**Kick-off: automatic assembly machine for spring contacts**

Connector makers still press four spring contacts into small housings by hand. They want a floor-standing machine that does it unattended. Each customer orders one machine, with its own details, and we expect 12 a year.

**The work**
- Housings arrive loose: 24 x 10 x 16 mm, 3 g, with four slots at 5 mm pitch.
- Contacts are 14 mm long and 5 mm wide and finish 3 mm proud. Final seating takes up to 25 N each.
- They come on 0.3 mm strip of up to 450 MPa shear strength, at 30 mm pitch, on an 8 mm carrier with 2 mm pilot holes.
- Two contacts are right-handed and two left-handed. The strip is wound on 442 x 40 mm reels with a 25.4 mm bore. We supply the reels, and the hands must be told apart at a glance.
- Finished parts fill two trays of 186 x 269 mm.

**Targets**
- One assembly every 5 s. Each is checked for all four contacts, and bad ones are kept out of the trays.
- Floor space 2.2 x 2.2 m, height 2.0 m, mass 750 kg. Two people must be able to roll it into place.
- Reels, housings, trays and scrap handled between 0.9 and 1.3 m above the floor.
- 220 V single phase, 1.8 kW; air at 0.5 MPa.
- Electrical equipment to EN 60204-1. The machine stands inside the customer's fence, whose gate switch must stop it.

**Money and means**
The selling price is 60,000 euros, so parts and labour must stay below 40,000. We are a small special-machine builder with a general metal shop and two fitters. There is no budget for tooling that serves only one part.

# The design

**What the work demands**

The strip must be parted at the contact, and its spent carrier chopped. The cut is 5 + 8 mm long, so the force is 0.3 x 13 x 450 = 1,755 N. Four contacts at 25 N need 100 N at the press. The other tools handle grams, so speed and position govern there.

**1. A dial, because four reels in a row leave too little room for the rest**

Four 442 mm reels side by side take 1.77 m. That leaves 0.43 m of the allowed 2.2 m for loading, pressing, checking and trays that are 0.37 m wide before they move. Round a dial, the reels overhang the table's edge and the whole machine takes 2.00 x 1.98 m.

Loading, four contacts, pressing and unloading make seven stops. The eighth blows the empty nest clean.

One gripper for all four contacts would be cheaper. Each contact needs about 0.8 s of travel, 0.4 s of lifting and 0.3 s of cutting and gripping: 1.5 s, or 6 s for four. It misses the 5 s, so each contact has its own station.

**2. A cam to turn the dial**

A direct-drive servo could stop anywhere, but this dial only ever moves 45 degrees. A bought cam indexer with a 60 W motor does that for less money and locks the dial mechanically.

- The move takes 0.52 s. With a modified-sine cam the peak is about 16 rad/s². Dial, nests and turret have about 0.5 kg m², so they need 8 N m against 13 available.
- The motor's brake should stop it within 3 turns, an estimate still to be tested. Through 15:1 that is 72 degrees of the cam's 90-degree dwell.
- The indexer's hollow centre stands still. It carries a fixed disc with the part sensors and the air nozzle.

**3. Servo for long moves, air for short ones**

A contact gripper comes down 1 mm clear of its contact, closes in, then delivers to one of four slots. That is three positions, which differ by station, and a two-position cylinder cannot give them. All eight long axes therefore use ball screw modules with the same 100 W motor.

- Force: 0.32 N m on a 10 mm lead gives about 180 N at 500 mm/s. The tray axis is the heaviest: 4.9 kg x 10 m/s² = 49 N with empty trays.
- Each screw has a fixed bearing pair at the motor end and a floating bearing at the other.
- The six short transfers share one module and beam and travel 230 mm. The outfeed travels 500 mm and the tray 398 mm.
- Each transfer's screw runs 85 mm beside its station's radius, which leaves the nest open from above.

Lifts, grippers, feeds and cutters go from end to end, so they are air cylinders. With the punch and the shuttle there are 29.

**4. Two steps to seat a contact**

The gripper pushes each contact about 8 mm into its slot with a 50 N lift. A step on the fixed finger pushes on the contact's end, so friction need not hold it. Contacts go in from the outside inward, so an opening jaw meets none already placed.

The press then drives all four home. Its twin 12 mm bores give 113 N, or 28 N a contact. A 16 mm cylinder under the nest can take 100 N of this, so little of the press force reaches the dial, provided it is up first. On their shared valve its 45 mm take 0.15 s and the press's 20 mm only 0.07 s, so the press needs a throttle, which is not in the model yet. The press force acts 62 mm from the carriage face, a moment of 7 N m, to be confirmed against the module's rating.

**5. Cutting at the point of pick-up**

The strip stands on edge with its contacts pointing up, ready to grip. The gripper holds the contact before the cut, so no loose contact is ever handled.

- An 80 mm cylinder gives 2,513 N. A 63 mm one gives 1,559 N and would stall.
- Cylinder and die stand on one steel base, so the force closes there and not through the table. Even without the table's help, the base sees 2,513 x 140 = 352 N m. At its narrowest, 62 x 15.9 mm, that is 135 MPa, against a yield of 235. Each cut loads it with up to 94 MPa, and its fatigue strength at corners and holes is still to be worked out.
- The cylinder's plate is 15.9 mm thick, with ribs up to 90 mm. Above them it sees 2,513 x 58 = 146 N m, or 35 MPa.
- Stalled, the cylinder tips the die base with 2,513 x 132 = 332 N m. The far M8 screw then carries about 5.8 kN, below its usual preload of about 16 kN in class 8.8.
- The cutting block, die seat and die cover are O1 tool steel, hardened where they cut or slide.
- A pilot pin enters the carrier before the cut and holds the strip while the feed returns.

**6. Reels that one person can change**

The reels lie flat on two 25 x 42 x 9 bearings each, with felt for drag. The spindle ends 54 mm above the reel's underside. A reel lifted 56 mm clears it and still passes 4 mm below the neighbouring servo. On left-hand reels the core shows through the upper flange.

**7. Loose housings to single file**

A bowl feeder and a vibrating track line the housings up, and a shuttle separates one at a time. The bowl stands on rubber mounts on a shelf outside the cabinet, 75 mm below the table top. The shelf carries about 160 N m at its hangers. Through their holes it is 187 x 12.7 mm, so the stress is about 32 MPa.

**8. Checking on the way out**

The outfeed gripper holds each part between two facing cameras. Their backlights rise in turn, since each would block the opposite camera. Three millimetres of each contact stand proud to be counted. Bad parts drop into a pan before the trays. The press head also has a suction cup that can lift a housing out to a reject box.

**9. A steel table on a bolted frame**

The table is 18.5 mm steel, ground on both faces, and weighs about 212 kg. Aluminium of equal stiffness would be 27 mm thick and half the mass, but dearer, and the 750 kg limit does not call for it. The cost aim decides for steel.

A welded frame needs a jig and machining afterwards. Sawn T-slot profile needs only drilling and tapping. Levelling feet carry the machine at work, castors when it moves.

**10. Leads and stopping**

Most leads drop through 35 mm table holes. Each moving head's lines run in a free loop that must have slack for the whole stroke; its length is to be tested. The stop button works a two-channel relay that drops two contactors in series, the valve supply and the air dump valve. The customer's gate switch is to be wired in series with it.

**Making, at 12 a year**
- Sheet steel: laser-cut and folded, inner radius one thickness, corners relieved.
- Plates and beams: stock thicknesses, most with sunk screw heads.
- Nests and jaws: milled, the nest's pocket and dowel holes in one set-up.
- Round posts and spindles: bright bar or turned free-cutting steel.
- Straightening tracks are brass; housing tracks are stainless steel.
- No made piece needs a mould or die of its own.
- Bought: indexer, motors, modules, cylinders, feeders, cameras, controls.

**Assembly and service**
1. Build the side walls, join them, add posts, feet, electrical and valve panels, and doors.
2. Fit tray unit, motor, indexer and belt to the table, then set it on the frame.
3. Set down the bench-built cutter and feed units, then the dial and fixed disc, then the straighteners and reel arms.
4. Add feeders, cameras, transfers and screen post.
5. Wire and pipe, close the bottom, test earths and stop circuit.

Each strip station's base fits over two dowels, one in a hole and one in a slot, so a repaired station returns to its place.

**Check against the brief**
- 5 s cycle: to be tested. The outfeed is slowest, at about 3.4 s before acceleration, valve delays and exposure: 2.0 s of travel, 0.6 s of lifting at nest, cameras and tray, and 0.8 s for lights and grip.
- Seating 25 N: to be tested. The cylinder gives 28 N a contact, which leaves 13 N in all for friction and pressure drop; if that is too little, the slide needs a larger bore. The module's moment rating is not yet confirmed.
- Cutting 450 MPa strip: met, 2,513 N against 1,755 N.
- Contact check and sorting: to be tested. Nothing senses the strip itself, so an empty reel shows up only at the cameras. Each feed must get a strip sensor before release.
- Unattended work: open. In one layer the trays hold at most 2 x 186 x 269 / (24 x 10) = 416 parts, or 35 minutes at 5 s. The buyer must be asked whether that is enough.
- Reels: met, the 25.4 mm bore fits over a 24.94 mm spindle. Telling hands apart at a glance: not shown. The left-hand core and its flange have one colour; the core needs another.
- Filling both trays: met. Along their depth the last part's middle lies 12 mm from the edge, and the outfeed's 500 mm reach 4.5 mm beyond it; 430 mm would leave out about a quarter. Across both trays the parts' middles span 383 - 10 = 373 mm. The tray axis has 398 mm, set to pass them by 5.5 mm at one end and 19.5 mm at the other. The limit sensors take 4 mm of each reserve. The nearest reel is turned away on its post and clears the tray carrier by 10 mm. The longer outfeed costs 70 mm of floor depth and some money.
- Floor 2.2 x 2.2 m: met, 2.00 x 1.98 m with the doors shut. Height 2.0 m: met, 1.76 m.
- Mass 750 kg: met by estimate, 650 kg.
- Rolling by two people: to be tested. On a flat floor a castor carries on average 163 kg. On an uneven floor two opposite castors can take 325 kg each, and 375 kg at the allowed 750 kg, which is too much for castors of 250 kg. They are therefore rated for 400 kg each. Their wheels sweep a radius of 64 mm and clear the levelling feet by 3 mm.
- Handling height: met for reels, housings, trays, scrap boxes and the reject box, 0.92 to 1.16 m. A tall reject box, lifted straight out, would reach 1.46 m. It is therefore as low as the scrap boxes: lifted by 3 mm, its top is at 1.01 m, and it is drawn out to the side, 42 mm below the neighbouring strip track.
- 220 V: met. 1.8 kW: not shown. The ratings add up to about 1.3 kW before losses, but at rated current the drives, dial motor and feeders alone draw 8.7 A x 220 V = 1,914 VA. The real input must be worked out from each motor's duty. Air at 0.5 MPa: met; all forces above use it.
- EN 60204-1 and gate stop: to be tested. The tools have no guard of their own and rely on the fence.
- 40,000 euros: not costed; parts and labour must be priced before release. The cam indexer, air for short strokes, repeated stations, steel table and bolted frame serve it.

One more trade-off: the lifts have no rod locks, and by themselves would sink when the air is dumped. Each of the seven has a pilot-operated check valve at the port that holds it up, with a hand release for the trapped air, at some extra cost.

design.py (build123d, millimetres) builds the pieces and their assembly, and ends with product, the parts list, where each made piece names the folder of its shop programs. Its other words: bodies: what moves as one, the first standing still; joins: how the copies of a body hold; joints: a tree, each at 0 in the pose drawn; stops: copies that meet at the end of a range; couples: gears, screws, belts and cables; followers: pushed along until they touch; cables: drawn only; order: each copy with the way it comes from, and how far; show: about six seconds of the product at work; yearly: how many are made in a year; spec: the ratings, loads, sizes and flows of such a product; drives: what moves each axis; tools: tool points with their payload. Part 1 of 6:

FILE: design.py
"""Rotary assembly machine for spring contacts: an eight-stop dial, four strip stations, seven servo transfers and a tray outfeed.

Each unit (door, strip station, transfer, head, ...) has an origin of its own, and its pieces are built about that origin.
On the table, z counts from the table's top; at a station, x points away from the dial.
"""

import math
from collections import defaultdict
from functools import cache
from typing import NamedTuple

from build123d import *


PX, PY, PZ = Vector(1, 0, 0), Vector(0, 1, 0), Vector(0, 0, 1)
NX, NY, NZ = -PX, -PY, -PZ
HERE, CUT, BOTH = Location(), Mode.SUBTRACT, (-1, 1)
STANDING, HANGING = (Align.CENTER, Align.CENTER, Align.MIN), (Align.CENTER, Align.CENTER, Align.MAX)


class Span(NamedTuple):
    lo: float
    hi: float
    mid = property(lambda s: (s.lo + s.hi) / 2)
    size = property(lambda s: s.hi - s.lo)


class Block:
    """A box by its three spans; a single number is a size centred on the origin."""

    def __init__(self, x, y, z):
        self.x, self.y, self.z = (Span(*sorted(s)) if isinstance(s, tuple) else Span(-s / 2, s / 2) for s in (x, y, z))


class Screws(NamedTuple):
    """One bolted joint. Each place is the seat of a head; the tapped piece begins grip below it."""
    size: int
    length: int
    grip: float
    head: str
    places: tuple

    def at(self, *frames):
        return self._replace(places=tuple(Location(f) * p for f in frames for p in self.places))


def screws(size, length, grip, side, points, head="cap"):
    """Screws that enter the tapped piece at the points, with their heads on the given side."""
    return Screws(size, length, grip, head, tuple(Location(Plane(Vector(p) + side * grip, z_dir=side)) for p in points))


def grid(xs, ys, zs):
    return [(x, y, z) for x in xs for y in ys for z in zs]


def pair(offset, about=0):
    return about - offset, about + offset


def circle(diameter, count, z, start=0):
    return [Vector(diameter / 2, 0, z).rotate(Axis.Z, start + 360 * k / count) for k in range(count)]


class Slide(NamedTuple):
    """An air slide table. Its plane lies on the mounting face, with x along the stroke."""
    bore: float
    stroke: float
    width: float
    height: float
    length: float
    plane: Plane
    adjuster: int = 0  # the side that carries the stroke adjuster


class Ram(NamedTuple):
    """A compact air cylinder. Its plane lies on the rear face, with z along the rod."""
    bore: float
    stroke: float
    width: float
    depth: float
    length: float
    rod: float
    reach: float
    plane: Plane


class Module(NamedTuple):
    """A ball screw module: x runs from the far end to the motor face, z rises from the mounting face."""
    length: float
    width: float
    bearing: float
    feet: tuple


# ---------------------------------------------------------------- Sizes: fasteners and stock
PITCH = {3: 0.5, 4: 0.7, 5: 0.8, 6: 1, 8: 1.25, 10: 1.5, 16: 2, 20: 1.5, 22: 1.5}
TAP_DRILL = {3: 2.5, 4: 3.3, 5: 4.2, 6: 5, 8: 6.8, 10: 8.5, 16: 14}
CLEARANCE = {3: 3.4, 4: 4.5, 5: 5.5, 6: 6.6, 8: 9, 10: 11}
COUNTERBORE = {3: 6.5, 4: 8, 5: 9.5, 6: 11, 8: 14.5, 10: 17.5}
CAP_HEAD = {3: 5.5, 4: 7, 5: 8.5, 6: 10, 8: 13, 10: 16}
RELIEF = {3: 1.6, 4: 1.6, 8: 2.5}
KEY = {3: 2.5, 4: 3, 5: 4, 6: 5, 8: 6, 10: 8}
STANDARD = {"cap": "ISO4762", "button": "ISO7380", "flat": "ISO10642", "set": "ISO4026"}
THIN, SKIN, SHEET, STOUT, GAUGE_11 = 1.21, 1.52, 1.9, 2.66, 3.04  # stock sheet
PLATE_5, PLATE_6, PLATE_8, PLATE_10, PLATE_13, PLATE_16, PLATE_19 = 4.76, 6.35, 7.94, 9.53, 12.7, 15.88, 19.05  # stock plate
CLINCH = {4: (5.4, 7.9, 2), 6: (8.7, 11, 4)}  # self-clinching nuts: shank, body, height
LEAD_IN, DOWEL, DOWEL_SEAT, DOWEL_SLIP = 0.5, 4, 3.98, 4.02  # a dowel is tight in one piece and slips in the other
DOWEL_DEPTH, TABLE_DOWEL_Z = 10, -14  # how far a short dowel enters each piece, and where dowels end in table and turret
# Of two dowels in the table, the long one places a piece by a reamed hole, and the short one turns it to its angle by a slot.
DOWEL_SLOT_LENGTH, DOWEL_SLOT_DEPTH = 5.5, 7
GROUND_EDGE = 0.5  # the chamfer that is ground on cut edges
ADJUSTER_D, ADJUSTER_LUG, ADJUSTER_TIP = 3, Span(-19, -14), -22  # a slide's stop screw, from the end of its body; it takes up to 3 off the stroke
NUTS, WASHER_8 = {6: (10, 5.2), 8: (13, 6.8)}, (8.4, 16, 1.6)  # ISO 4032: across flats, height; ISO 7089: bore, outside, thickness

# ---------------------------------------------------------------- Sizes: cabinet
TABLE_T = 18.5  # ground on both faces
TABLE, SPARE_HOLE, SPARE_HOLE_AT = Block(1100, 1350, (-TABLE_T, 0)), 10, (455, -102)
TABLE_TOP, POST_FOOT, LOW_RAIL = 900, 110, 137
DECK = Pos(0, 0, TABLE_TOP)
POST, RAIL, DOOR_BAR, PROFILE_R, CORE, ACCESS = 80, 40, 30, 2, 6.8, 7
SLOT = [(4.1, 0), (4.1, 4), (10, 4), (10, 7), (4.5, 12.5)]  # half of an 8 mm T-slot: across, depth
DOOR_SLOT = [(4.1, 0), (4.1, 2.2), (8, 2.2), (8, 5), (4, 9)]
POST_VOID, POST_VOID_ARM = 26, (72, 14)
SLOT_NUT = [(3.9, 2), (3.9, 4), (9, 4), (9, 7), (5.5, 10.5)]
DOOR_NUT = [(3.9, 1), (3.9, 2.2), (7.5, 2.2), (7.5, 5), (5, 7.5)]
FRAME_TOP = TABLE_TOP + TABLE.z.lo
TOP_RAIL = FRAME_TOP - RAIL / 2
OPENING = Span(LOW_RAIL + RAIL / 2, TOP_RAIL - RAIL / 2)
SIDE_X, END_Y = TABLE.x.hi - RAIL / 2, TABLE.y.hi - RAIL / 2
POST_X, POST_Y = TABLE.x.hi - POST / 2, TABLE.y.hi - POST / 2
SIDE_LENGTH, END_LENGTH, CROSS_LENGTH = TABLE.y.size - 2 * POST, TABLE.x.size - 2 * POST, TABLE.x.size - 2 * RAIL
MULLION_Y = (-145, 325)
CROSS_Y = (-470, 370)
BAY_EDGES = (-SIDE_LENGTH / 2 - RAIL / 2, *MULLION_Y, SIDE_LENGTH / 2 + RAIL / 2)
BAYS = [Span(a + RAIL / 2, b - RAIL / 2) for a, b in zip(BAY_EDGES, BAY_EDGES[1:])]
PANEL_DEPTH, PANEL_LAP, DOOR_LAP = 8, 12, 7.5
SIDE_SCREW_Y, END_SCREW_X = (-550, -280, 0, 280, 550), (-420, -140, 140, 420)
TABLE_SCREWS = screws(8, 30, TABLE_T, PZ, grid(pair(SIDE_X), SIDE_SCREW_Y, [TABLE.z.lo]) + grid(END_SCREW_X, pair(END_Y), [TABLE.z.lo]), "flat")
CABLE_HOLE = 35
FOOT_PLATE = Block(80, (-40, 158), (-PLATE_16, 0))
FOOT_SCREWS = screws(8, 30, PLATE_16, NZ, grid(pair(20), pair(20), [0]), "flat")
FOOT_PAD, FOOT_STUD, FOOT_HEIGHT, ANCHOR_SLOT = 100, 16, 135, (14, 36)  # the slots for floor bolts: width, and radius of their ends
CASTOR_Y, CASTOR_WHEEL, CASTOR_TRAIL = 118, 75, 25  # the wheel sweeps a radius of 64, and clears the foot by 3
CASTOR_SCREWS = screws(8, 20, 5, NZ, grid(pair(29), pair(29, CASTOR_Y), [FOOT_PLATE.z.lo]))
COVER = Block(2 * SIDE_X + 24, 394, (-SKIN, 0))
COVER_Y, COVER_SCREW_Y = (-396, 0, 396), pair(60)
COVER_SCREWS = screws(6, 12, SKIN, NZ, grid(pair(SIDE_X), COVER_SCREW_Y, [0]), "button")

# Door: the origin is on the pivot at half height, the leaf reaches toward -x, and the outside is -y.
PIVOT_X, DOOR_SPAN, DOOR_HEIGHT, DOOR_GAP = 448, 431, 678, 3
DOOR_Z = OPENING.lo + DOOR_GAP + DOOR_HEIGHT / 2
DOOR_RAIL_Z = pair((DOOR_HEIGHT - DOOR_BAR) / 2)
PIVOT_BORE, PIVOT_PIN, PIVOT_LENGTH, PIVOT_COLLAR, PIVOT_FLATS, PIVOT_THREAD = 7, 6.93, 9, 14, 12, 10
PULL_X, PULL, PULL_HOLE = -383, (38, 100), (30, 90)
CATCH_SCREW = screws(6, 20, 10, PY, [(0, RAIL / 2, 0)])
STRIKE = Block(26, 24, (0, GAUGE_11))
STRIKE_SCREW = screws(4, 10, GAUGE_11, PZ, [(0, 0, 0)], "flat")

# Side panels: the origin is the middle of the outer face, y is up, and z points into the cabinet.
SHELF_WINDOW = (212, 16)
FEEDER_LEAD_AT, LEAD_HOLE = Vector(610, -230, 760), 22
SHELF_LEAD_AT = (BAYS[0].mid - FEEDER_LEAD_AT.Y, FEEDER_LEAD_AT.Z - OPENING.mid)
MAIN_SWITCH_AT, PRESSURE_SWITCH_AT, AIR_UNIT_AT = (-65, 275), (5, 5), (25, -185)
MAIN_SWITCH_HOLE, PRESSURE_SWITCH_HOLE = 44, 32
MAIN_SWITCH_SCREWS = screws(4, 8, THIN, PZ, grid(pair(27, MAIN_SWITCH_AT[0]), [MAIN_SWITCH_AT[1]], [0]), "button")
PRESSURE_SWITCH_SCREWS = screws(4, 8, THIN, PZ, grid([PRESSURE_SWITCH_AT[0]], pair(24, PRESSURE_SWITCH_AT[1]), [0]), "button")
AIR_UNIT_SCREWS = screws(6, 12, THIN, PZ, grid(pair(22, AIR_UNIT_AT[0]), [AIR_UNIT_AT[1]], [0]), "button")
AIR_INLET_AT = (AIR_UNIT_AT[0] - 100, AIR_UNIT_AT[1])
HATCH, HATCH_OPENING = Block(380, 630, (-THIN, 0)), (330, 580)  # gives access to the gearmotor and its belt
HATCH_SCREWS = screws(4, 6, THIN, NZ, grid(pair(178), (-270, 0, 270), [0]), "button")
FAN, FAN_DEPTH, FAN_SLOT, FAN_SLOTS, FAN_SLOT_PITCH, FILTER_T = 120, 38, (90, 6), 9, 11, 6
INTAKE_AT, OUTLET_AT, GLAND_AT, GLAND = Pos(-120, 0), Pos(0, 180), (0, -270), 20
FAN_SCREWS, FILTER_SCREWS = (screws(4, length, grip, NZ, grid(pair(52.5), pair(52.5), [THIN]), "button") for length, grip in ((8, THIN), (16, THIN + FILTER_T)))
DUMP_VALVE_AT, DUMP_VALVE, DUMP_VALVE_FOOT = Pos(65, 263), Block(64, 70, (THIN, 64)), Block(104, 80, (THIN, 11))
DUMP_VALVE_SCREWS = screws(4, 8, THIN, NZ, grid(pair(47), pair(34), [THIN]), "button").at(DUMP_VALVE_AT)
DRY_PORT = 14  # behind the air unit, between regulator and lubricator
WALL_STUD, STUD_LENGTH, STUD_FLANGE = Pos(80, 100, THIN) * Rot(Z=90), 12, (7.5, 0.8)  # an earth stud inside each sheet that a mains lead could touch
DOOR_STUD = Location(Plane((-50, THIN - PANEL_DEPTH / 2, 150), x_dir=PZ, z_dir=PY))

# Control and valve panels: the origin is on the floor under the face, and the devices stand toward -y
BACK_PANEL = Block(800, (0, RAIL), OPENING)
BACK_PANEL_SCREW_X = pair(300)
BACK_PANEL_SCREWS = [screws(6, 12, STOUT, side, grid(BACK_PANEL_SCREW_X, [RAIL / 2], [z]), "button") for side, z in zip((PZ, NZ), OPENING)]
CONTROL_PANEL_AT, VALVE_PANEL_AT = Pos(0, CROSS_Y[0] - RAIL / 2), Pos(0, CROSS_Y[1] + RAIL / 2) * Rot(Z=180)
WINDOW, WINDOW_R, WINDOW_X, WINDOW_Z = (360, 60), 12, pair(195), (440, 730)
WINDOW_PLACES = [Location(Plane(at, x_dir=PX, z_dir=PY)) for at in grid(WINDOW_X, [0], WINDOW_Z)]
UPPER_ROW, LOWER_ROW, DUCT_Z, LUG = 575, 320, 215, 3
SERVO_DRIVE, SERVO_DRIVE_X = (40, 120, 140), [-350 + 46 * k for k in range(8)]  # width, depth, height
COMPUTER, COMPUTER_X = (170, 70, 140), 125
FEEDER_CONTROL, FEEDER_CONTROL_X = (55, 110, 140), (270, 340)
MANIFOLD, VALVES, VALVE_PITCH = (220, 70, 100), 10, 19
MANIFOLD_AT = [(-195, UPPER_ROW), (195, UPPER_ROW), (-195, LOWER_ROW)]
DRY_MANIFOLD, DRY_DUTIES = (50, *MANIFOLD[1:]), ("air blow", "press tool")
TANK, TANK_AT = (150, 320), (195, 290)  # 5 litres
wall_screws = lambda size: screws(4, 10, LUG, NY, grid([0], [0], pair(size[2] / 2 + 14)))
TANK_SCREWS = screws(6, 12, LUG, NY, grid(pair(90), [0], pair(88)))
DIN_RAIL, DUCT = (740, 7.5, 35), (740, 40, 40)  # EN 60715 top-hat rail, 35 x 7.5
STRIP_SCREWS = screws(4, 8, 1, NY, grid((-360, 0, 360), [0], [0]), "button")
RAIL_DEVICES = {  # middle, width, depth, height
    "Breaker": (-335, 36, 70, 85), "Contactor": (-288, 45, 85, 80), "Safety relay": (-190, 23, 110, 100), "Power supply": (-135, 63, 115, 125),
    "Motor controller": (-55, 45, 100, 95), "Servo breaker": (-22, 18, 70, 85), "Supply breaker": (-3, 18, 70, 85), "Feeder breaker": (15.5, 18, 70, 85),
    "Controller": (115, 180, 85, 90), "Terminal row": (285, 130, 48, 55)}
CONTACTOR_PITCH, DUCT_SLOT, DUCT_PITCH, SOCKET, BARB = 50, 10, 20, 8, 0.5
PANEL_EARTH, TABLE_EARTH = Location(Plane((370, 0, 395), x_dir=NX, z_dir=NY)), Location(Plane((-85, -85, TABLE.z.lo), x_dir=NY, z_dir=NZ))
EARTH_LUG, LOCK_WASHER = (12, 22, 1), (6.4, 11, 0.7)
EARTH_STUD = screws(6, 10, EARTH_LUG[2] + LOCK_WASHER[2], PZ, [(0, 0, 0)])
# A screwed cover shuts in all that is live. Its roof sheds what falls through the table, and the leads above it pass through the panel.
SPACER_LENGTH, SPACER_FLATS, SPACER_X, SPACER_Z, PASS_Z = 125, 7, pair(382), (250, 680), 808
PANEL_COVER = Block(784, (-SPACER_LENGTH - THIN, -1), (190, 775))
SPACER_SEATS = screws(4, 6, 0, NY, grid(SPACER_X, [0], SPACER_Z))
PANEL_COVER_SCREWS = screws(4, 8, THIN, NY, grid(SPACER_X, [-SPACER_LENGTH], SPACER_Z), "button")
COVER_FAN_AT = Location(Plane((PANEL_COVER.x.lo + THIN, -SPACER_LENGTH / 2, 470), x_dir=PZ, z_dir=NX))

# ---------------------------------------------------------------- Sizes: the work, on which all tooling depends
# The strip stands on edge: a carrier with one pilot hole to each feed stroke, from which the contacts point up.
# A gripper sets each contact 8 deep into its slot, and the press drives all four down to the slots' floors. Their springs then stand 3 proud, where the cameras count them.
HOUSING, HOUSING_R, HOUSING_PLAY = Block(24, 10, (18, 34)), 2, 0.1  # as it stands above the dial
STRIP_T, CONTACT_LENGTH, CONTACT_PROUD, CONTACT_PITCH = 0.3, 14, 3, 5
CONTACT_SLOT, SLOT_MOUTH, SLOT_MOUTH_DEPTH = (0.6, 5), (1.2, 6.4), 1.2

# ---------------------------------------------------------------- Sizes: dial and its drive
DIAL_AT, STOPS = Pos(45, -85), 8
station = lambda angle: DIAL_AT * Rot(Z=angle)
LOAD_ANGLE, STRIP_ANGLES, PRESS_ANGLE, OUT_ANGLE, BLOW_ANGLE = 0, (315, 270, 225, 180), 135, 90, 45
DIAL_D, DIAL_Z, NEST_R, PUNCH_HOLE = 500, Span(127, 145), 220, 9
DISC_D, DISC_Z, CENTRE_BORE = 340, Span(172 - PLATE_10, 172), 40
INDEXER_FOOT, CAM_BOX = Block((-100, 146), 200, (0, 16)), Block((40, 140), 150, (0, 108))
INDEXER_D, COLUMN_D, FLANGE_D, SPIGOT_D, SPIGOT_PLAY = 190, 80, 180, 110, 0.04
CAM_X, CAM_Z, CAMSHAFT_D, CAMSHAFT_LENGTH = 90, 55, 20, 300  # 90 mm centre distance
INDEXER_SCREWS = screws(10, 30, 16, PZ, grid((-85, 133), pair(87), [0]))
INDEXER_DOWEL, INDEXER_DOWELS = 8, grid([-60], pair(89), [TABLE_DOWEL_Z])
DIAMOND_D, DIAMOND_LAND, DIAMOND_WAIST, DIAMOND_HEAD = 7.95, 1, 5, 10  # the indexer's second pin gives 0.23 each way along the line of the two
DIAMOND_SHANK, DIAMOND_HOLE = 6, DIAMOND_HEAD + 0.3  # its head stands on the table, shut in by a blind hole of this depth
INDEXER_SEATS = [d + DOWEL_SEAT - DOWEL for d in (INDEXER_DOWEL, DIAMOND_SHANK)]
DIAL_SCREWS = screws(8, 25, 10, PZ, circle(150, 4, DIAL_Z.lo, 22.5))
DIAL_DOWEL = Vector(75, 0, DIAL_Z.lo + TABLE_DOWEL_Z).rotate(Axis.Z, 67.5)  # the spigot centres the dial, and this dowel turns it by a slot
DISC_SCREWS = screws(6, 20, PLATE_10, PZ, circle(62, 4, DISC_Z.lo, 45), "flat")
NEST_BASE, NEST, NEST_LEAD_IN = Block(50, 62, (0, 8)), Block(44, 56, (8, 28)), 1
NEST_SCREWS = screws(5, 35, 22.5, PZ, [(-11, 19, 0), (11, -19, 0)])
NEST_DOWELS = [(11, 19, -10), (-11, -19, -10)]
NEST_PLACES = [Rot(Z=360 * k / STOPS) * Pos(NEST_R, 0, DIAL_Z.hi) for k in range(STOPS)]
PART_FLOOR, PART_SEAT_TOP, PART_TOP = DIAL_Z.hi + HOUSING.z.lo, DIAL_Z.hi + NEST.z.hi, DIAL_Z.hi + HOUSING.z.hi
MOTOR_Z, MOTOR_FACE, GEARHEAD, MOTOR_SHAFT = -90, 105, 90, 15
MOTOR_LENGTH, BRAKE_D, BRAKE_LENGTH = 210, 76, 42
PULLEY_D, PULLEY_Y, BELT_WIDTH, BELT_T, BELT_SLOT = 60, Span(120, 140), 15, 3, (84, 26)
MOTOR_FOOT, MOTOR_BOSS, BELT_TAKE_UP = Block(pair(70, CAM_X), (35, MOTOR_FACE + PLATE_5), (-145, TABLE.z.lo)), 38, 8
MOTOR_FOOT_SCREWS = screws(8, 20, PLATE_5, NZ, grid(pair(57, CAM_X), [62], [TABLE.z.lo]))
GEARHEAD_SCREWS = screws(6, 16, PLATE_5, PY, grid(pair(36.75, CAM_X), [MOTOR_FACE], pair(36.75, MOTOR_Z)))
PULLEY_SCREWS = [screws(6, 10, 10, PX, [(CAM_X + d / 2, PULLEY_Y.hi + 6, z)], "set") for d, z in ((CAMSHAFT_D, CAM_Z), (MOTOR_SHAFT, MOTOR_Z))]
GUARD, GUARD_FOOT, GUARD_STEP = Block((47, 144), (83.5, 170), (0, 106)), 22, 18
MOTOR_GUARD, KEY_HOLE = Block(pair(46, CAM_X), (MOTOR_FOOT.y.hi + 1, GUARD.y.hi), (-140, TABLE.z.lo)), 9
GUARD_SCREWS = screws(4, 25, TABLE_T + SHEET, NZ, grid(pair(28, CAM_X), [GUARD.y.hi - 13], [0]))
FLAG_AT = Location(Plane((CAM_X, -137, CAM_Z), x_dir=PX, z_dir=PY))
FLAG_D, FLAG_T, FLAG_HUB, FLAG_LENGTH, FLAG_NOTCH_R = 70, 2, 36, 16, 23.5
FLAG_SCREW = screws(5, 8, 8, NY, [(0, -CAMSHAFT_D / 2, 9)], "set")
CAM_HOLE_AT = (35, -150)
CAM_SENSOR = Block(pair(7, CAM_X), (-143, -129), (0, 26))
CAM_SENSOR_SCREWS = screws(4, 12, 4, PZ, grid(pair(13, CAM_X), [-148], [0]))

# On the fixed disc, in station coordinates
SENSOR_ANGLES, SENSOR_BLOCK, FIBRE_D, FIBRE_Z = (PRESS_ANGLE, STRIP_ANGLES[0]), Block((128, 164), 16, (DISC_Z.hi, DISC_Z.hi + 12)), 4, PART_TOP - 2
SENSOR_STEP = Block((128, 152), 16, (DISC_Z.hi + 2.5, DISC_Z.hi + 12))
SENSOR_BLOCK_SCREWS = screws(3, 8, 2.5, PZ, grid((133, 145), [0], [DISC_Z.hi]), "flat")
BLOW_POST_R, BLOW_POST_D, BLOW_POST_Z = 140, 16, Span(DISC_Z.hi, DISC_Z.hi + 150)
BLOW_POST_SCREW = screws(6, 20, PLATE_10, NZ, [(BLOW_POST_R, 0, DISC_Z.hi)], "flat")
BLOW_ARM = Block((124, 240), 28, (205, 217))
BLOW_ARM_SCREW = screws(5, 8, 8, NX, [(BLOW_POST_R - BLOW_POST_D / 2, 0, BLOW_ARM.z.mid)], "set")
SHIELD = Block((180, 248), 70, (BLOW_ARM.z.lo - 18, BLOW_ARM.z.lo))
SHIELD_SCREWS = screws(4, 8, THIN, NZ, grid((192, 232), [0], [BLOW_ARM.z.lo]), "button")
NOZZLE = screws(5, 10, 0, PZ, [(NEST_R, 0, BLOW_ARM.z.hi)])

# ---------------------------------------------------------------- Sizes: ball screw modules and transfers
SHORT, LONG, WIDE = Module(362, 50, 16, (70, 270)), Module(632, 50, 16, (90, 540)), Module(562, 60, 48, (90, 470))
MODULE_END, MODULE_BELL, MODULE_FLOOR, MODULE_WALL, MODULE_HEIGHT, SCREW_Z, SCREW_D, SCREW_LEAD = 8, 44, 7, 26, 40, 20, 10, 10
SUPPORT_D, SUPPORT_X = 16, Span(MODULE_END - 5, MODULE_END)  # a 688 ZZ bearing, 8 x 16 x 5, in which the screw's far end floats
FIXED_BEARING_D, FIXED_BEARING_X = 22, Span(-14, 0)  # a pair of 708 angular contact bearings, 8 x 22 x 7, from the bell
CARRIAGE, CARRIAGE_TOP, CARRIAGE_HOLES = 64, 43, 52
SERVO, SERVO_LENGTH, SERVO_SHAFT, SERVO_BOSS, SERVO_SOCKETS = 40, 103, 8, 30, (56, 92)
SERVO_SCREWS = screws(4, 12, 5, PX, [(0, s * 16.25, SCREW_Z + s * 16.25) for s in BOTH])  # 40 mm servo face, 46 mm circle
COUPLING_D, COUPLING_X = 20, Span(-39, -13)
COUPLING_SCREWS = screws(3, 6, 6, PY, grid(pair(8, COUPLING_X.mid), [SERVO_SHAFT / 2], [SCREW_Z]), "set")
module_screws = lambda module: screws(4, 12, 7, NZ, grid(module.feet, pair(11), [0]))
carriage_screws = lambda module: screws(4, 10, 3.5, PZ, grid(pair(CARRIAGE_HOLES / 2), pair(module.width / 2 + 2), [CARRIAGE_TOP]))
carriage_run = lambda module: Span(MODULE_END + CARRIAGE / 2, module.length - MODULE_BELL - module.bearing - CARRIAGE / 2)
VANE, PHOTO_SENSOR, LIMIT_MARGIN = 34, 24, 4  # the carriage's vane trips each limit sensor this far before the stop
sensor_x = lambda module: (carriage_run(module).lo - VANE / 2 + LIMIT_MARGIN, *(carriage_run(module).hi + VANE / 2 - LIMIT_MARGIN - back for back in (95, 30, 0)))

# Stand: the origin is at the foot of the face that takes the beam.
STAND_WIDTH, STAND_FOOT, STAND_SHOE, STAND_R, STAND_BEVEL, STAND_HEIGHT, LOW_STAND_HEIGHT = 40, Span(-17, 58), 16, 3.5, (20, 28), 310, 138
STAND_SCREWS = screws(6, 30, STAND_SHOE, PZ, grid([0], (-9, 50), [0]))
STAND_DOWEL = Vector(0, STAND_WIDTH / 2, TABLE_DOWEL_Z)
beam_screws = lambda top: screws(6, 20, 5.5, NY, grid([0], [0], (top - 15, top - 45)))
BEAM_Y, BEAM_Z = Span(105, 117), Span(STAND_HEIGHT - 60, STAND_HEIGHT)
MODULE_AT = Location(Plane((0, BEAM_Y.lo, BEAM_Z.mid), x_dir=PX, z_dir=NY))
STAND_X = {SHORT: (110, 215), LONG: (41, 510)}
TRANSFER_HOLE_X, TRANSFER_HOLE_Y = {SHORT: 178, LONG: 170}, 139
ANCHOR, ANCHOR_HOLES = Block(40, (BEAM_Y.hi, BEAM_Y.hi + 22), (BEAM_Z.hi - 28, BEAM_Z.hi)), 20
ANCHOR_X = {SHORT: 140, LONG: 250}
ANCHOR_SCREWS = screws(4, 8, SHEET, PY, grid(pair(12), [BEAM_Y.hi], [BEAM_Z.hi - 19]), "button")

# Head: the origin is on the tool's axis; it is drawn raised and open.
HEAD_Y = Span(BEAM_Y.lo - CARRIAGE_TOP - 8, BEAM_Y.lo - CARRIAGE_TOP)
HEAD_PLATE, OUT_OFFSET = Block(CARRIAGE, HEAD_Y, (238, 318)), 60
OUT_PLATE = Block((-CARRIAGE / 2, OUT_OFFSET + CARRIAGE / 2), HEAD_Y, (238, 340))
CHAIN_PLATE, CHAIN_HOLE_Y = Block((-27, 13), (38, 114), (0, GAUGE_11)), 104
CHAIN_SCREWS = screws(4, 10, GAUGE_11, PZ, grid((-14, 0), [HEAD_Y.mid], [0]), "button")
LIFT_PLANE = Plane((0, HEAD_Y.lo, 312), x_dir=NZ, z_dir=NY)
LIFT, PRESS_SLIDE = Slide(8, 30, 40, 23, 66, LIFT_PLANE, -1), Slide(12, 20, 44, 30, 66, LIFT_PLANE, -1)
SLIDE_END = 6
# A check valve in each lift's side keeps it up when the air is dumped.
lift_port = lambda slide: Screws(5, 5, 0, "cap", (Location(Plane((slide.width / 2, HEAD_Y.lo - 7, 290), x_dir=PZ, z_dir=PX)),))
LIFT_PORT, PRESS_PORT, CHECK_NECK = lift_port(LIFT), lift_port(PRESS_SLIDE), (8, 8)  # the neck for the tube: distance from the slide, and height
slide_feet = lambda slide, size, length, grip, along: screws(size, length, grip, NZ, grid(along, [0], [0])).at(slide.plane)
slide_top = lambda slide, size, length, grip, points: screws(size, length, grip, PZ, [(*p, slide.height) for p in points]).at(slide.plane)
LIFT_SCREWS = slide_feet(LIFT, 4, 10, 3.5, (12, 54))
SEAT = Block((-22, 26), (HEAD_Y.lo - LIFT.height - 8, HEAD_Y.lo - LIFT.height), (222, 310))
SEAT_SCREWS = slide_top(LIFT, 4, 10, 3.5, [(14, -10), (14, 10)])
GRIP = Slide(6, 10, 30, 20, 40, Plane((-20, SEAT.y.lo, 255), x_dir=PX, z_dir=NY))
GRIP_SCREWS = slide_feet(GRIP, 3, 10, 4.5, (8, 30))
JAW_PLATE, FINGER, JAW_R = Block((-20, 8), 6, (243, 267)), 3, 3.5
JAW_SCREWS = slide_top(GRIP, 3, 12, 6, [(12, -6), (22, 6)])
FIXED_JAW = Block((0, SEAT.x.hi), (JAW_PLATE.y.lo, SEAT.y.lo), (223, 239))
FIXED_JAW_SCREWS = screws(3, 10, 4.5, PY, grid([20], [SEAT.y.lo], pair(4, FIXED_JAW.z.mid)))
CONTACT_JAWS, HOUSING_JAWS = (-9.6, 0.2, 211), (-17, HOUSING.x.hi, 204)  # moving face, fixed face, height of the tips
SHOULDER, SHOULDER_Z = 2 * STRIP_T, CONTACT_JAWS[2] + 4.2  # the anvil's step pushes the contact in by its tip
JAW_PAD, JAW_RELIEF = 3, 1.2  # the contact jaw grips with a pad of this height, and stands back above it to clear the step
PRESS_HOLDER = Block((-34, 22), (HEAD_Y.lo - PRESS_SLIDE.height - 8, HEAD_Y.lo - PRESS_SLIDE.height), (215, 310))
PRESS_TOE = Block(PRESS_HOLDER.x, (-9, PRESS_HOLDER.y.hi), (215, 227))
PRESS_HOLDER_SCREWS = slide_top(PRESS_SLIDE, 4, 10, 3.5, [(14, -10), (14, 10)])
PRESS_OVERTRAVEL = 0.5  # the press stalls on the seated contacts before its slide ends
PRESS_BLOCK, PRESS_FACE = Block(40, 12, (205, PRESS_TOE.z.lo)), Block(22, 6, (PART_TOP + CONTACT_PROUD + PRESS_SLIDE.stroke - PRESS_OVERTRAVEL, 205))
PRESS_BLOCK_SCREWS = screws(4, 12, 7, PZ, grid(pair(15), [0], [PRESS_TOE.z.lo]))
CUP_X, CUP_TIP, EJECTOR_HEIGHT = -26, PART_TOP + PRESS_SLIDE.stroke - 0.5, 30
CUP_D, CUP_STEM = 3.5, 9  # it reaches down between the two middle contacts
CUP, EJECTOR = screws(5, 6, 0, NZ, [(CUP_X, 0, PRESS_TOE.z.lo)]), screws(5, 5, 0, PZ, [(CUP_X, 0, PRESS_TOE.z.hi)])
PUNCH_BASE = Block(pair(20, NEST_R), 76, (0, 16))
PUNCH_RAM = Ram(16, 45, 29, 29, 68, 8, 5, Plane((NEST_R, 0, PUNCH_BASE.z.hi)))
PUNCH_RAM_SCREWS = screws(4, 20, 11.5, NZ, [(NEST_R + s * 10, s * 10, PUNCH_BASE.z.hi) for s in BOTH])
PUNCH_BASE_SCREWS = screws(6, 25, 9.5, PZ, grid([NEST_R], pair(27), [0]))
PUNCH_BASE_DOWELS = [(NEST_R + s * 13, s * 32, TABLE_DOWEL_Z) for s in BOTH]
PUNCH_D, PUNCH_THREAD, PUNCH_TOMMY = 8, (4, 7), (3.2, 8)  # the tommy hole and its height
PUNCH_LENGTH = PART_FLOOR - PUNCH_BASE.z.hi - PUNCH_RAM.length - PUNCH_RAM.reach - PUNCH_RAM.stroke
REJECT_BOX_AT = Pos(322, 0)


class Transfer(NamedTuple):
    name: str
    angle: float
    module: Module
    start: float  # radius of the beam's inner end
    tool: float
    head: str


TRANSFERS = [
    Transfer("loader", LOAD_ANGLE, SHORT, 130, 205, "housing"),
    *(Transfer(f"insert {k + 1}", angle, SHORT, 165, tool, "contact") for k, (angle, tool) in enumerate(zip(STRIP_ANGLES, (210, 210, 215, 252)))),
    Transfer("press", PRESS_ANGLE, SHORT, 165, 292, "press"),
    Transfer("outfeed", OUT_ANGLE, LONG, 230, 262, "housing")]

# ---------------------------------------------------------------- Sizes: strip station (the origin is under the contact that is cut)
DIE_R, STRIP_FLOOR, SHEAR_Z, STRIP_SLOT = 420, 163, 171, Span(-3.3, 0.2)
BASE_T = PLATE_16
BASE_OUTLINE = [(-215, -50), (-22, -50), (-22, -125), (50, -125), (50, 12), (-30, 12), (-30, 50), (-215, 50)]
BASE_SCREWS = screws(8, 20, 7, PZ, [(-190, 0, 0), (-48, -36, 0), (-48, 36, 0)])
BASE_DOWELS = [(-35, -43, TABLE_DOWEL_Z), (-206, 20, TABLE_DOWEL_Z)]
FEED_HOLE_AT = (45, -150)
CUTTER_PLATE, CUTTER_Z = Block((-135, -135 + PLATE_16), 100, (BASE_T, 197)), 148
CUTTER = Ram(80, 10, 94, 94, 52, 25, 8, Plane((CUTTER_PLATE.x.hi, 0, CUTTER_Z), x_dir=PY, z_dir=PX))
CUTTER_SCREWS = screws(10, 20, 5.3, NX, [(CUTTER_PLATE.x.hi, s * 37, CUTTER_Z + t * 37) for s in BOTH for t in BOTH])
from_below = lambda size, length, points: screws(size, length, BASE_T - size - 0.8, NZ, [(*p, BASE_T) for p in points])
CUTTER_PLATE_SCREWS = from_below(8, 20, [(CUTTER_PLATE.x.mid, y) for y in pair(20)])
RIB_Y, RIB_LENGTH, RIB_HEIGHT, RIB_LAND = pair(39), 70, 90, 12
RIB_FOOT_SCREW = from_below(6, 20, [(-165, 0)])
RIB_BACK_SCREW = screws(6, 20, 9, PX, [(CUTTER_PLATE.x.lo, 0, 62)])
ROD_END = CUTTER_PLATE.x.hi + CUTTER.length + CUTTER.reach
# The cutting block runs, greased, with its whole length in a hardened and ground channel. It floats on the rod, whose axis lies within its section.
SHEAR_GAP, OVERTRAVEL, KEEL_BEVEL = 0.015, 0.5, 0.4  # the gap is on each side of the cutting block, whose bevels clear the channel's corners
SHEAR_BAR = Block((ROD_END, STRIP_SLOT.hi + OVERTRAVEL - CUTTER.stroke), 26, (134, SHEAR_Z - SHEAR_GAP))
NOSE_WIDTH, NOSE_LENGTH, NOSE_HEIGHT, NOSE_RAKE, NOSE_R, TOP_LAND, TOP_RELIEF = 6, 7, 10, 1.2, 3.5, 19, 0.5
ROD_SCREW, ROD_SCREW_SHOULDER, ROD_SCREW_HEAD, ROD_FLOAT = screws(10, 28, 12, PX, [(ROD_END, 0, CUTTER_Z)]), 12, (18, 9), (0.5, 0.1)  # ISO 7379; play across and along
PIN_Z, PILOT_D, PILOT_SEAT, PILOT_SHANK, PILOT_REACH = 167, 2, 2.03, 7.5, 2.5  # the pilot enters the hole under the contact before the cut
PILOT_AT = Location(Plane((SHEAR_BAR.x.hi, 0, PIN_Z), x_dir=PY, z_dir=PX))
DIE_BASE, DIE_SEAT, DIE_COVER = Block((-30, 38), (-24, 12), (BASE_T, 120)), Block((-64, 38), 48, (120, SHEAR_Z)), Block((-30, 15), 48, (SHEAR_Z, 180))
DIE_CHANNEL, DIE_CHANNEL_R = Block((-74, 10), SHEAR_BAR.y.size + 2 * SHEAR_GAP, (SHEAR_BAR.z.lo - SHEAR_GAP, SHEAR_Z)), 6.5
DIE_MOUTH, DIE_BRIDGE, BURR_ROOM, EXIT_FLOOR = (1, 4), Span(6, 12), 1, STRIP_FLOOR - 4  # a mouth's flare and its length
STRIP_PLAY = 0.1  # the strip runs this far clear of the die's edges
STRIPPER_D, STRIPPER_LENGTH, STRIPPER_PIN, STRIPPER_STROKE, STRIPPER_THREAD = 5, 18, 2.4, 2, 22  # a spring plunger lifts the cut carrier back off the chopping edge
STRIPPER_AT = Location(Plane((STRIP_SLOT.hi - STRIP_PLAY, 6, PIN_Z), x_dir=PY, z_dir=PX))
DIE_BASE_SCREWS = from_below(8, 20, [(x, DIE_BASE.y.mid) for x in (-14, 22)])
DIE_SEAT_SCREWS = screws(8, 35, 21.5, PZ, [(26, -9, DIE_BASE.z.hi)]), screws(8, 20, 5.5, PZ, [(-18, 0, DIE_BASE.z.hi)])
DIE_COVER_SCREWS = screws(4, 12, 4.5, PZ, [(-22, -18, SHEAR_Z), (-22, 18, SHEAR_Z), (8, -18, SHEAR_Z)])
DIE_DOWELS, DIE_BASE_DOWELS, FEED_BASE_DOWELS = [(-11, -18), (8, 18)], [(-22, -18), (30, 6)], [(-12, -115), (38, -37)]
CHANNEL_LID, OIL_HOLE = Block((DIE_SEAT.x.lo, DIE_COVER.x.lo - 0.5), DIE_SEAT.y, (SHEAR_Z, SHEAR_Z + PLATE_5)), 5.5  # keeps fingers from the block's tail
CHANNEL_LID_SCREWS = screws(4, 10, PLATE_5, PZ, grid([CHANNEL_LID.x.mid], pair(18), [SHEAR_Z]), "button")
CHUTE_X, CHUTE_TOP, CHUTE_SLOPE, CHUTE_LENGTH, CHUTE_LEG, CHUTE_FOOT = Span(-12, DIE_SEAT.x.hi + THIN), (54, 182), 14, 68, 48, 114
CHUTE_TAB = Block((DIE_SEAT.x.hi, CHUTE_X.hi), (12, 30), (142, 168))
CHUTE_SCREWS = screws(4, 8, THIN, PX, grid([DIE_SEAT.x.hi], [18], (148, 160)), "button")
# A box stands in a recess, higher than the next station's track bar: it is lifted 3 and drawn out between that bar's posts.
BOX, BOX_WALL, BOX_R, BOX_HEIGHT, SCRAP_BOX_AT, BOX_WAY = 70, 1.5, 3, 93, Pos(17, 51), 50
LOCATOR, LOCATOR_RECESS = Block(BOX + 6, BOX + 6, (0, 19)), Block(BOX + 1, BOX + 1, (17, 19))
LOCATOR_SCREWS = screws(4, 16, 7, PZ, grid(pair(18), [0], [0]))
FEED_BASE, FEED_PLATE = Block((-22, 48), (-125, -27), (BASE_T, 120)), Block((-22, 48), (-125, -27), (120, 130))
FEED_BASE_SCREWS = from_below(8, 20, [(FEED_BASE.x.mid, y) for y in pair(30, FEED_BASE.y.mid)])
FEED_PLATE_SCREWS = screws(5, 16, 4.5, PZ, grid([-15], pair(36, FEED_PLATE.y.mid), [FEED_PLATE.z.lo]))
FEED_SLIT, FEED_MOUTH = (STRIP_SLOT.hi - STRIP_PLAY - STRIP_T - 0.2, STRIP_SLOT.hi - STRIP_PLAY), (1, 4)
FEED_TRACK = Block((FEED_SLIT[1] - 9.5, FEED_SLIT[1]), FEED_PLATE.y, (FEED_PLATE.z.hi, SHEAR_Z))
FEED_COVER = Block((FEED_TRACK.x.hi, FEED_TRACK.x.hi + SKIN), FEED_PLATE.y, (140, SHEAR_Z))
FEED_COVER_SCREWS = screws(3, 6, SKIN, PX, grid([FEED_TRACK.x.hi], pair(36, FEED_PLATE.y.mid), [147]), "button")
FEED_TRACK_SCREWS = screws(4, 12, 5.5, NZ, grid([FEED_TRACK.x.mid], pair(22, FEED_PLATE.y.mid), [FEED_PLATE.z.hi]))
FEED = LIFT._replace(plane=Plane((28, -127, FEED_PLATE.z.hi), x_dir=PY, z_dir=PZ))
FEED_SCREWS = slide_feet(FEED, 4, 12, 5.5, (12, 54))
FEED_SLIDER = Block((3, 48), (-121, -77), (FEED_PLATE.z.hi + FEED.height, 159))
FEED_WALL = Block((FEED_SLIDER.x.lo, 22), pair(13, -3 * FEED.stroke), (FEED_SLIDER.z.lo, 176))  # the pin takes the third hole before the pilot's
FEED_SLIDER_SCREWS = slide_top(FEED, 4, 12, 6, [(14, -10), (14, 10)])
PIN_RAM = Ram(6, 10, 22, 14, 26, 4, 5, Plane((FEED_WALL.x.hi + 26, FEED_WALL.y.mid, PIN_Z), x_dir=PY, z_dir=NX))
PIN_RAM_SCREWS = screws(3, 12, 6, NX, grid([FEED_WALL.x.hi], pair(7.5, FEED_WALL.y.mid), [PIN_Z]))
FEED_PIN_D, FEED_PIN_LENGTH, FEED_PIN_COLLAR, FEED_PIN_THREAD, FEED_PIN_TOMMY = 2, 4, (4.97, 4.7), (3, 5), 1.5
PIN_GUIDE, PIN_SLOT, PIN_GROOVE = 5, 2.6, (2.6, 3.6)  # the groove behind the strip: depth and width
TRACK_BAR, TRACK = Block(36, (-358, -127), (0, PLATE_16)), Block(36, (-347, -127), (155, STRIP_FLOOR))
TRACK_POST_Y, REEL_POST_Y, SHAFT_20 = -142, -335, 20
TRACK_BAR_SCREWS = screws(8, 20, 7, PZ, grid([0], (-185, -290), [0]))
POST_FOOT_SCREW = screws(8, 20, 7, NZ, [(0, 0, PLATE_16)])
POST_TOP_SCREW = screws(6, 20, TRACK.z.size, PZ, [(0, 0, TRACK.z.lo)], "flat")
GUIDE, GUIDE_MOUTH = Block((0.6, 18), TRACK.y.size, (STRIP_FLOOR, 175)), (4, 12)
GUIDE_PLACES = [Pos(0, TRACK.y.mid) * Rot(Z=turn) for turn in (0, 180)]
GUIDE_SCREWS = screws(4, 12, 5.5, PZ, grid([10], pair(42), [STRIP_FLOOR]))

# Reel: the origin is on the reel's axis, and the arm reaches back along -x to its post.
ARM_LENGTH, ARM_WIDTH, ARM_END, ARM_HOLE, ARM_Z = 260, 40, 66, 36, Span(109 - PLATE_16, 109)
ARM_ANGLES = (-42, -42, -44, -38)  # each arm is set on its post by hand; the last reel clears the tray carrier by 10
REEL_PLACES = [Pos(0, REEL_POST_Y) * Rot(Z=angle) * Pos(ARM_LENGTH, 0) for angle in ARM_ANGLES]
REEL_POST_D, SLIP_FIT = 28, 0.03
ARM_SCREW = screws(8, 10, 10, NX, [(-ARM_LENGTH - (SHAFT_20 - SLIP_FIT) / 2, 0, ARM_Z.mid)], "set")
BEARING_BORE, BEARING_D, BEARING_WIDTH = 25, 42, 9  # 6905 ZZ
BEARING_SEAT, JOURNAL = BEARING_D - 0.02, BEARING_BORE + 0.01  # N7 and k5
HUB_D, HUB_WAIST, HUB_Z, INNER_LAND = 62, 38, Span(ARM_Z.hi, 143), 29
HUB_SCREWS = screws(4, 20, 11.4, NZ, circle(52, 3, ARM_Z.hi))
REEL_D, REEL_CORE_D, REEL_BORE, FLANGE_T = 442, 200, 25.4, 3
REEL_Z = Span(STRIP_FLOOR - FLANGE_T, 200)  # the strip leaves it level with the track
SPINDLE_FLANGE_D, SPINDLE_FLANGE_Z, SPINDLE_TOP, SPINDLE_SHORT = 60, Span(HUB_Z.hi + 2, REEL_Z.lo - PLATE_5), 214, 0.5
REEL_DISC_SCREWS = screws(4, 12, PLATE_5, PZ, circle(40, 3, SPINDLE_FLANGE_Z.hi), "flat")
SPINDLE_SCREW, END_WASHER = screws(6, 16, 3.5, NZ, [(0, 0, HUB_Z.lo + SPINDLE_SHORT)]), (29, 3)
FELT = (45, 59, 2.3)  # bore, outside and free thickness
COLLAR_D, COLLAR_WIDTH = 45, 12
COLLAR_SCREW = screws(6, 10, 10, PX, [(BEARING_BORE / 2, 0, REEL_Z.hi + COLLAR_WIDTH / 2)], "set")

# ---------------------------------------------------------------- Sizes: housing feed
PICK_R, TRACK_OFFSET = 345, -30
ESCAPEMENT_AT = station(LOAD_ANGLE) * Pos(PICK_R, 0)
GATE_BASE, GATE_PLATE, GATE_POST_Y = Block(36, (-62, 46), (0, PLATE_16)), Block((-18, 44), (-72, 22), (122, 132)), pair(20, -8)
GATE_BASE_SCREWS = screws(6, 20, 9, PZ, grid([0], pair(44, GATE_BASE.y.mid), [0]))
GATE_BASE_DOWELS = [(s * 12, GATE_BASE.y.mid + s * 48, TABLE_DOWEL_Z) for s in BOTH]
GATE_POST_SCREW = screws(6, 16, 3.5, PZ, [(0, 0, GATE_PLATE.z.lo)])
GATE = Slide(6, 30, 30, 20, 60, Plane((0, -72, GATE_PLATE.z.hi), x_dir=PY, z_dir=PZ), 1)
GATE_SCREWS = slide_feet(GATE, 3, 12, 6.5, (8, 30))
SHUTTLE = Block((-17, HOUSING.x.hi + 0.2), (-72, -18), (GATE_PLATE.z.hi + GATE.height, PART_SEAT_TOP))
SHUTTLE_SCREWS = slide_top(GATE, 3, 20, 14.5, [(8, 4), (26, 4)])
GATE_FLOOR, LINE_FLOOR, BOWL_FLOOR = (PART_FLOOR + 0.3 * k for k in (1, 2, 3))  # the housings step down at each gap
CHUTE_WIDTH, TRACK_TOP, TRACK_MOUTH = HOUSING.y.size + 0.4, LINE_FLOOR + HOUSING.z.size + 0.4, (1, 6)
FIXED_TRACK = Block((SHUTTLE.x.hi + 0.3, 85), pair(13, TRACK_OFFSET), (157, PART_SEAT_TOP))
FIXED_TRACK_LEG = Block((18, 44), FIXED_TRACK.y, (GATE_PLATE.z.hi, PART_SEAT_TOP))
FIXED_TRACK_SCREWS = screws(4, 12, 5.5, NZ, grid((24, 38), [TRACK_OFFSET], [GATE_PLATE.z.hi]))
SHELF, SHELF_TONGUE = Block((552, 985), (-412, -66), (-75 - PLATE_13, -75)), Block((410, 560), (-385, -180), (-75 - PLATE_13, -75))
HANGER_D, HANGER_AT = 25, grid((430, 490), pair(80, SHELF_TONGUE.y.mid), [SHELF.z.hi])
SHELF_HOLE, SHELF_HOLES_AT = 11, [(575, -391), (575, -174), (865, -84)]
SHELF_SCREWS = screws(8, 85, TABLE.z.lo - SHELF.z.lo, NZ, [(x, y, TABLE.z.lo) for x, y, _ in HANGER_AT])
LINE_Y = DIAL_AT.position.Y + TRACK_OFFSET
BOWL_AT, BOWL_D, BOWL_TRACK_R, BOWL_Z, BOWL_DRIVE_D, BOWL_TURNS, BOWL_OUTLET = Pos(850, LINE_Y - 152), 320, 152, Span(95, 174), 270, 2, 86
RETURN_PAN, RETURN_PAN_ARC = (18, Span(138, 166)), Span(-25, 70)  # its width and heights, and the angles that it spans
BOWL_PLATE_D, BOWL_PLATE_Z = 282, Span(SHELF.z.hi, SHELF.z.hi + PLATE_10)
MOUNT_D, MOUNT_Z, MOUNT_STUD, MOUNT_CIRCLE, BOWL_GAP = 40, Span(BOWL_PLATE_Z.hi, BOWL_PLATE_Z.hi + 25), 10, 200, 6  # the drive floats on three rubber mounts
BOWL_SCREWS = screws(8, 30, PLATE_13 + PLATE_10, NZ, circle(MOUNT_CIRCLE, 3, MOUNT_Z.lo, 30))
MOUNT_STUDS = screws(8, MOUNT_STUD, 0, NZ, circle(MOUNT_CIRCLE, 3, MOUNT_Z.hi, 30))
# The linear feeder's plate stands between nuts on four studs, which set its height at both ends; the play in its holes sets the line.
RISER, VIBRATOR = Block((556, 712), pair(49, LINE_Y), (-5 - PLATE_13, -5)), Block((570, 700), pair(25, LINE_Y), (10, TRACK_TOP - 32))
VIBRATOR_FOOT = Block((560, 690), pair(30, LINE_Y), (RISER.z.hi, VIBRATOR.z.lo))
JACK_D, JACK_LENGTH, JACK_HOLE, JACK_AT = 8, 95, 10.5, grid((582, 700), pair(39, LINE_Y), [SHELF.z.lo])
VIBRATOR_SCREWS = screws(6, 25, 15, PZ, grid((VIBRATOR_FOOT.x.lo + 8,), pair(20, LINE_Y), [RISER.z.hi]))
LINE_TRACK = Block((DIAL_AT.position.X + PICK_R + FIXED_TRACK.x.hi + 1.5, BOWL_AT.position.X - BOWL_OUTLET - 1.5), pair(13, LINE_Y), (VIBRATOR.z.hi, TRACK_TOP))
LINE_TRACK_SCREWS = screws(4, 16, 10, PZ, grid(pair(45, VIBRATOR.x.mid), [LINE_Y], [VIBRATOR.z.hi]))
LINE_COVER = Block((LINE_TRACK.x.lo, LINE_TRACK.x.hi - 20), (LINE_Y - 14, LINE_Y - 1), (TRACK_TOP, TRACK_TOP + SHEET))
LINE_COVER_SCREWS = screws(3, 8, SHEET, PZ, grid([LINE_COVER.x.mid + k * 120 for k in (-1, 0, 1)], [LINE_Y - 9], [TRACK_TOP]))

# ---------------------------------------------------------------- Sizes: vision (the origin is under the part that is inspected)
INSPECT_R = 313
VISION_AT, VISION_HOLE_AT = DIAL_AT * Pos(0, INSPECT_R), (277, -40)
VISION_BEAM = Block(600, (25, 37), (LOW_STAND_HEIGHT - 60, LOW_STAND_HEIGHT))
LOW_STAND_PLACES = [Pos(x, VISION_BEAM.y.lo) * Rot(Z=180) for x in pair(232)]

CAMERA_X, CAMERA_Z, CAMERA, LENS_D, LENS_LENGTH = 277, 175, Block((-32, 12), 36, (157, 193)), 28, 135
CAMERA_SEAT, STAGE = Block(46, (-22, VISION_BEAM.y.lo), (115, 131)), Block(46, 40, (131, 152))
CAMERA_SEAT_SCREWS = screws(5, 16, 6.5, PY, grid(pair(14), [VISION_BEAM.y.lo], [CAMERA_SEAT.z.mid]))
STAGE_SCREWS = screws(4, 16, 11, NZ, grid(pair(15), [0], [STAGE.z.lo]))
CAMERA_SCREWS = screws(4, 10, 5, PZ, grid([17.5], pair(12), [STAGE.z.hi]))
LIGHT_X, LIGHT_Z = 70, 125
LIGHT_LIFT = Slide(10, 50, 40, 23, 84, Plane((0, VISION_BEAM.y.lo, 55), x_dir=PZ, z_dir=NY))
LIGHT_LIFT_SCREWS = slide_feet(LIGHT_LIFT, 4, 12, 7, (34, 72))
LIGHT_BRACKET = Block((-24, 10), (-24, VISION_BEAM.y.lo - LIGHT_LIFT.height), 36)
LIGHT_BRACKET_SCREWS = screws(4, 8, SHEET, NY, grid([0], [LIGHT_BRACKET.y.hi], pair(10)), "button")
LIGHT = Block((LIGHT_BRACKET.x.lo - 8, LIGHT_BRACKET.x.lo), 40, 40)
LIGHT_SCREWS = screws(3, 6, SHEET, PX, grid([LIGHT.x.hi], [-15], pair(12)))
REJECT_PAN = Block((-45, 55), (VISION_BEAM.y.hi, VISION_BEAM.y.hi + 56), (108, 145))
REJECT_PAN_SCREWS = screws(4, 8, THIN, PY, grid(pair(30, REJECT_PAN.x.mid), [VISION_BEAM.y.hi], [130]), "button")

# ---------------------------------------------------------------- Sizes: tray table
TRAY_BASE, TRAY_Y, TRAY_X, TRAY_HOLE_AT = Block((-240, 402), (385, 592), (100 - PLATE_13, 100)), 498, 243, (-356, 455)
TRAY_POST_AT = grid((-215, 270), (420, 545), [0])
TRAY_POST_SCREWS = [screws(6, 30, TABLE_T, NZ, [(0, 0, 0)]), screws(6, 16, 6, PZ, [(0, 0, TRAY_BASE.z.lo)])]
TRAY_MODULE_AT = Pos(291, TRAY_Y, TRAY_BASE.z.hi) * Rot(Z=180)
CARRIER = Block(404, 290, (CARRIAGE_TOP, CARRIAGE_TOP + PLATE_10))  # about the carriage
FENCE, FENCE_HEIGHT = 10, 12
LONG_FENCE, CROSS_FENCE = (Block(x, y, (CARRIER.z.hi, CARRIER.z.hi + FENCE_HEIGHT)) for x, y in ((CARRIER.x.size - 40, FENCE), (FENCE, CARRIER.y.size - 2 * FENCE - 30)))
LONG_FENCE_PLACES = [Pos(0, y) for y in pair(CARRIER.y.hi - FENCE / 2)]
CROSS_FENCE_PLACES = [Pos(k * (CARRIER.x.hi - FENCE / 2), 0) for k in (-1, 0, 1)]
LONG_FENCE_SCREWS = screws(4, 16, 7.5, PZ, grid(pair(130), [0], [CARRIER.z.hi]))
CROSS_FENCE_SCREWS = screws(4, 16, 7.5, PZ, grid([0], pair(90), [CARRIER.z.hi]))
PALLET = Block(CARRIER.x.hi - 1.5 * FENCE - 1, CARRIER.y.size - 2 * FENCE - 1, (CARRIER.z.hi, CARRIER.z.hi + 8))  # it leaves 2.5 under a part for the floor of a blister tray, which the fences locate
PALLET_X = pair(CARRIER.x.hi / 2 - FENCE / 4)
PALLET_PLACES = [Pos(PALLET_X[0], 0), Pos(PALLET_X[1], 0, 2 * PALLET.z.mid) * Rot(Y=180)]
PALLET_HOLES = [(-28, -16, 18), (36, -36, 11), (36, 0, 9), (36, 36, 11)]  # x, y, diameter

# ---------------------------------------------------------------- Sizes: screen post
SCREEN_AT = Pos(449, 275)
TUBE_D, TUBE_WALL, TUBE_PLAY, SOCKET_D, SOCKET_HEIGHT, SOCKET_FLANGE, SOCKET_FLOOR, TUBE_CAP_D = 50, 3, 0.3, 70, 48, (100, 12), 10, 84
SOCKET_SCREWS = screws(6, 25, SOCKET_FLANGE[1], PZ, circle(85, 4, 0, 45))
SOCKET_SET_SCREWS = screws(6, 10, 10, PX, grid([TUBE_D / 2], [0], (22, 38)), "set")
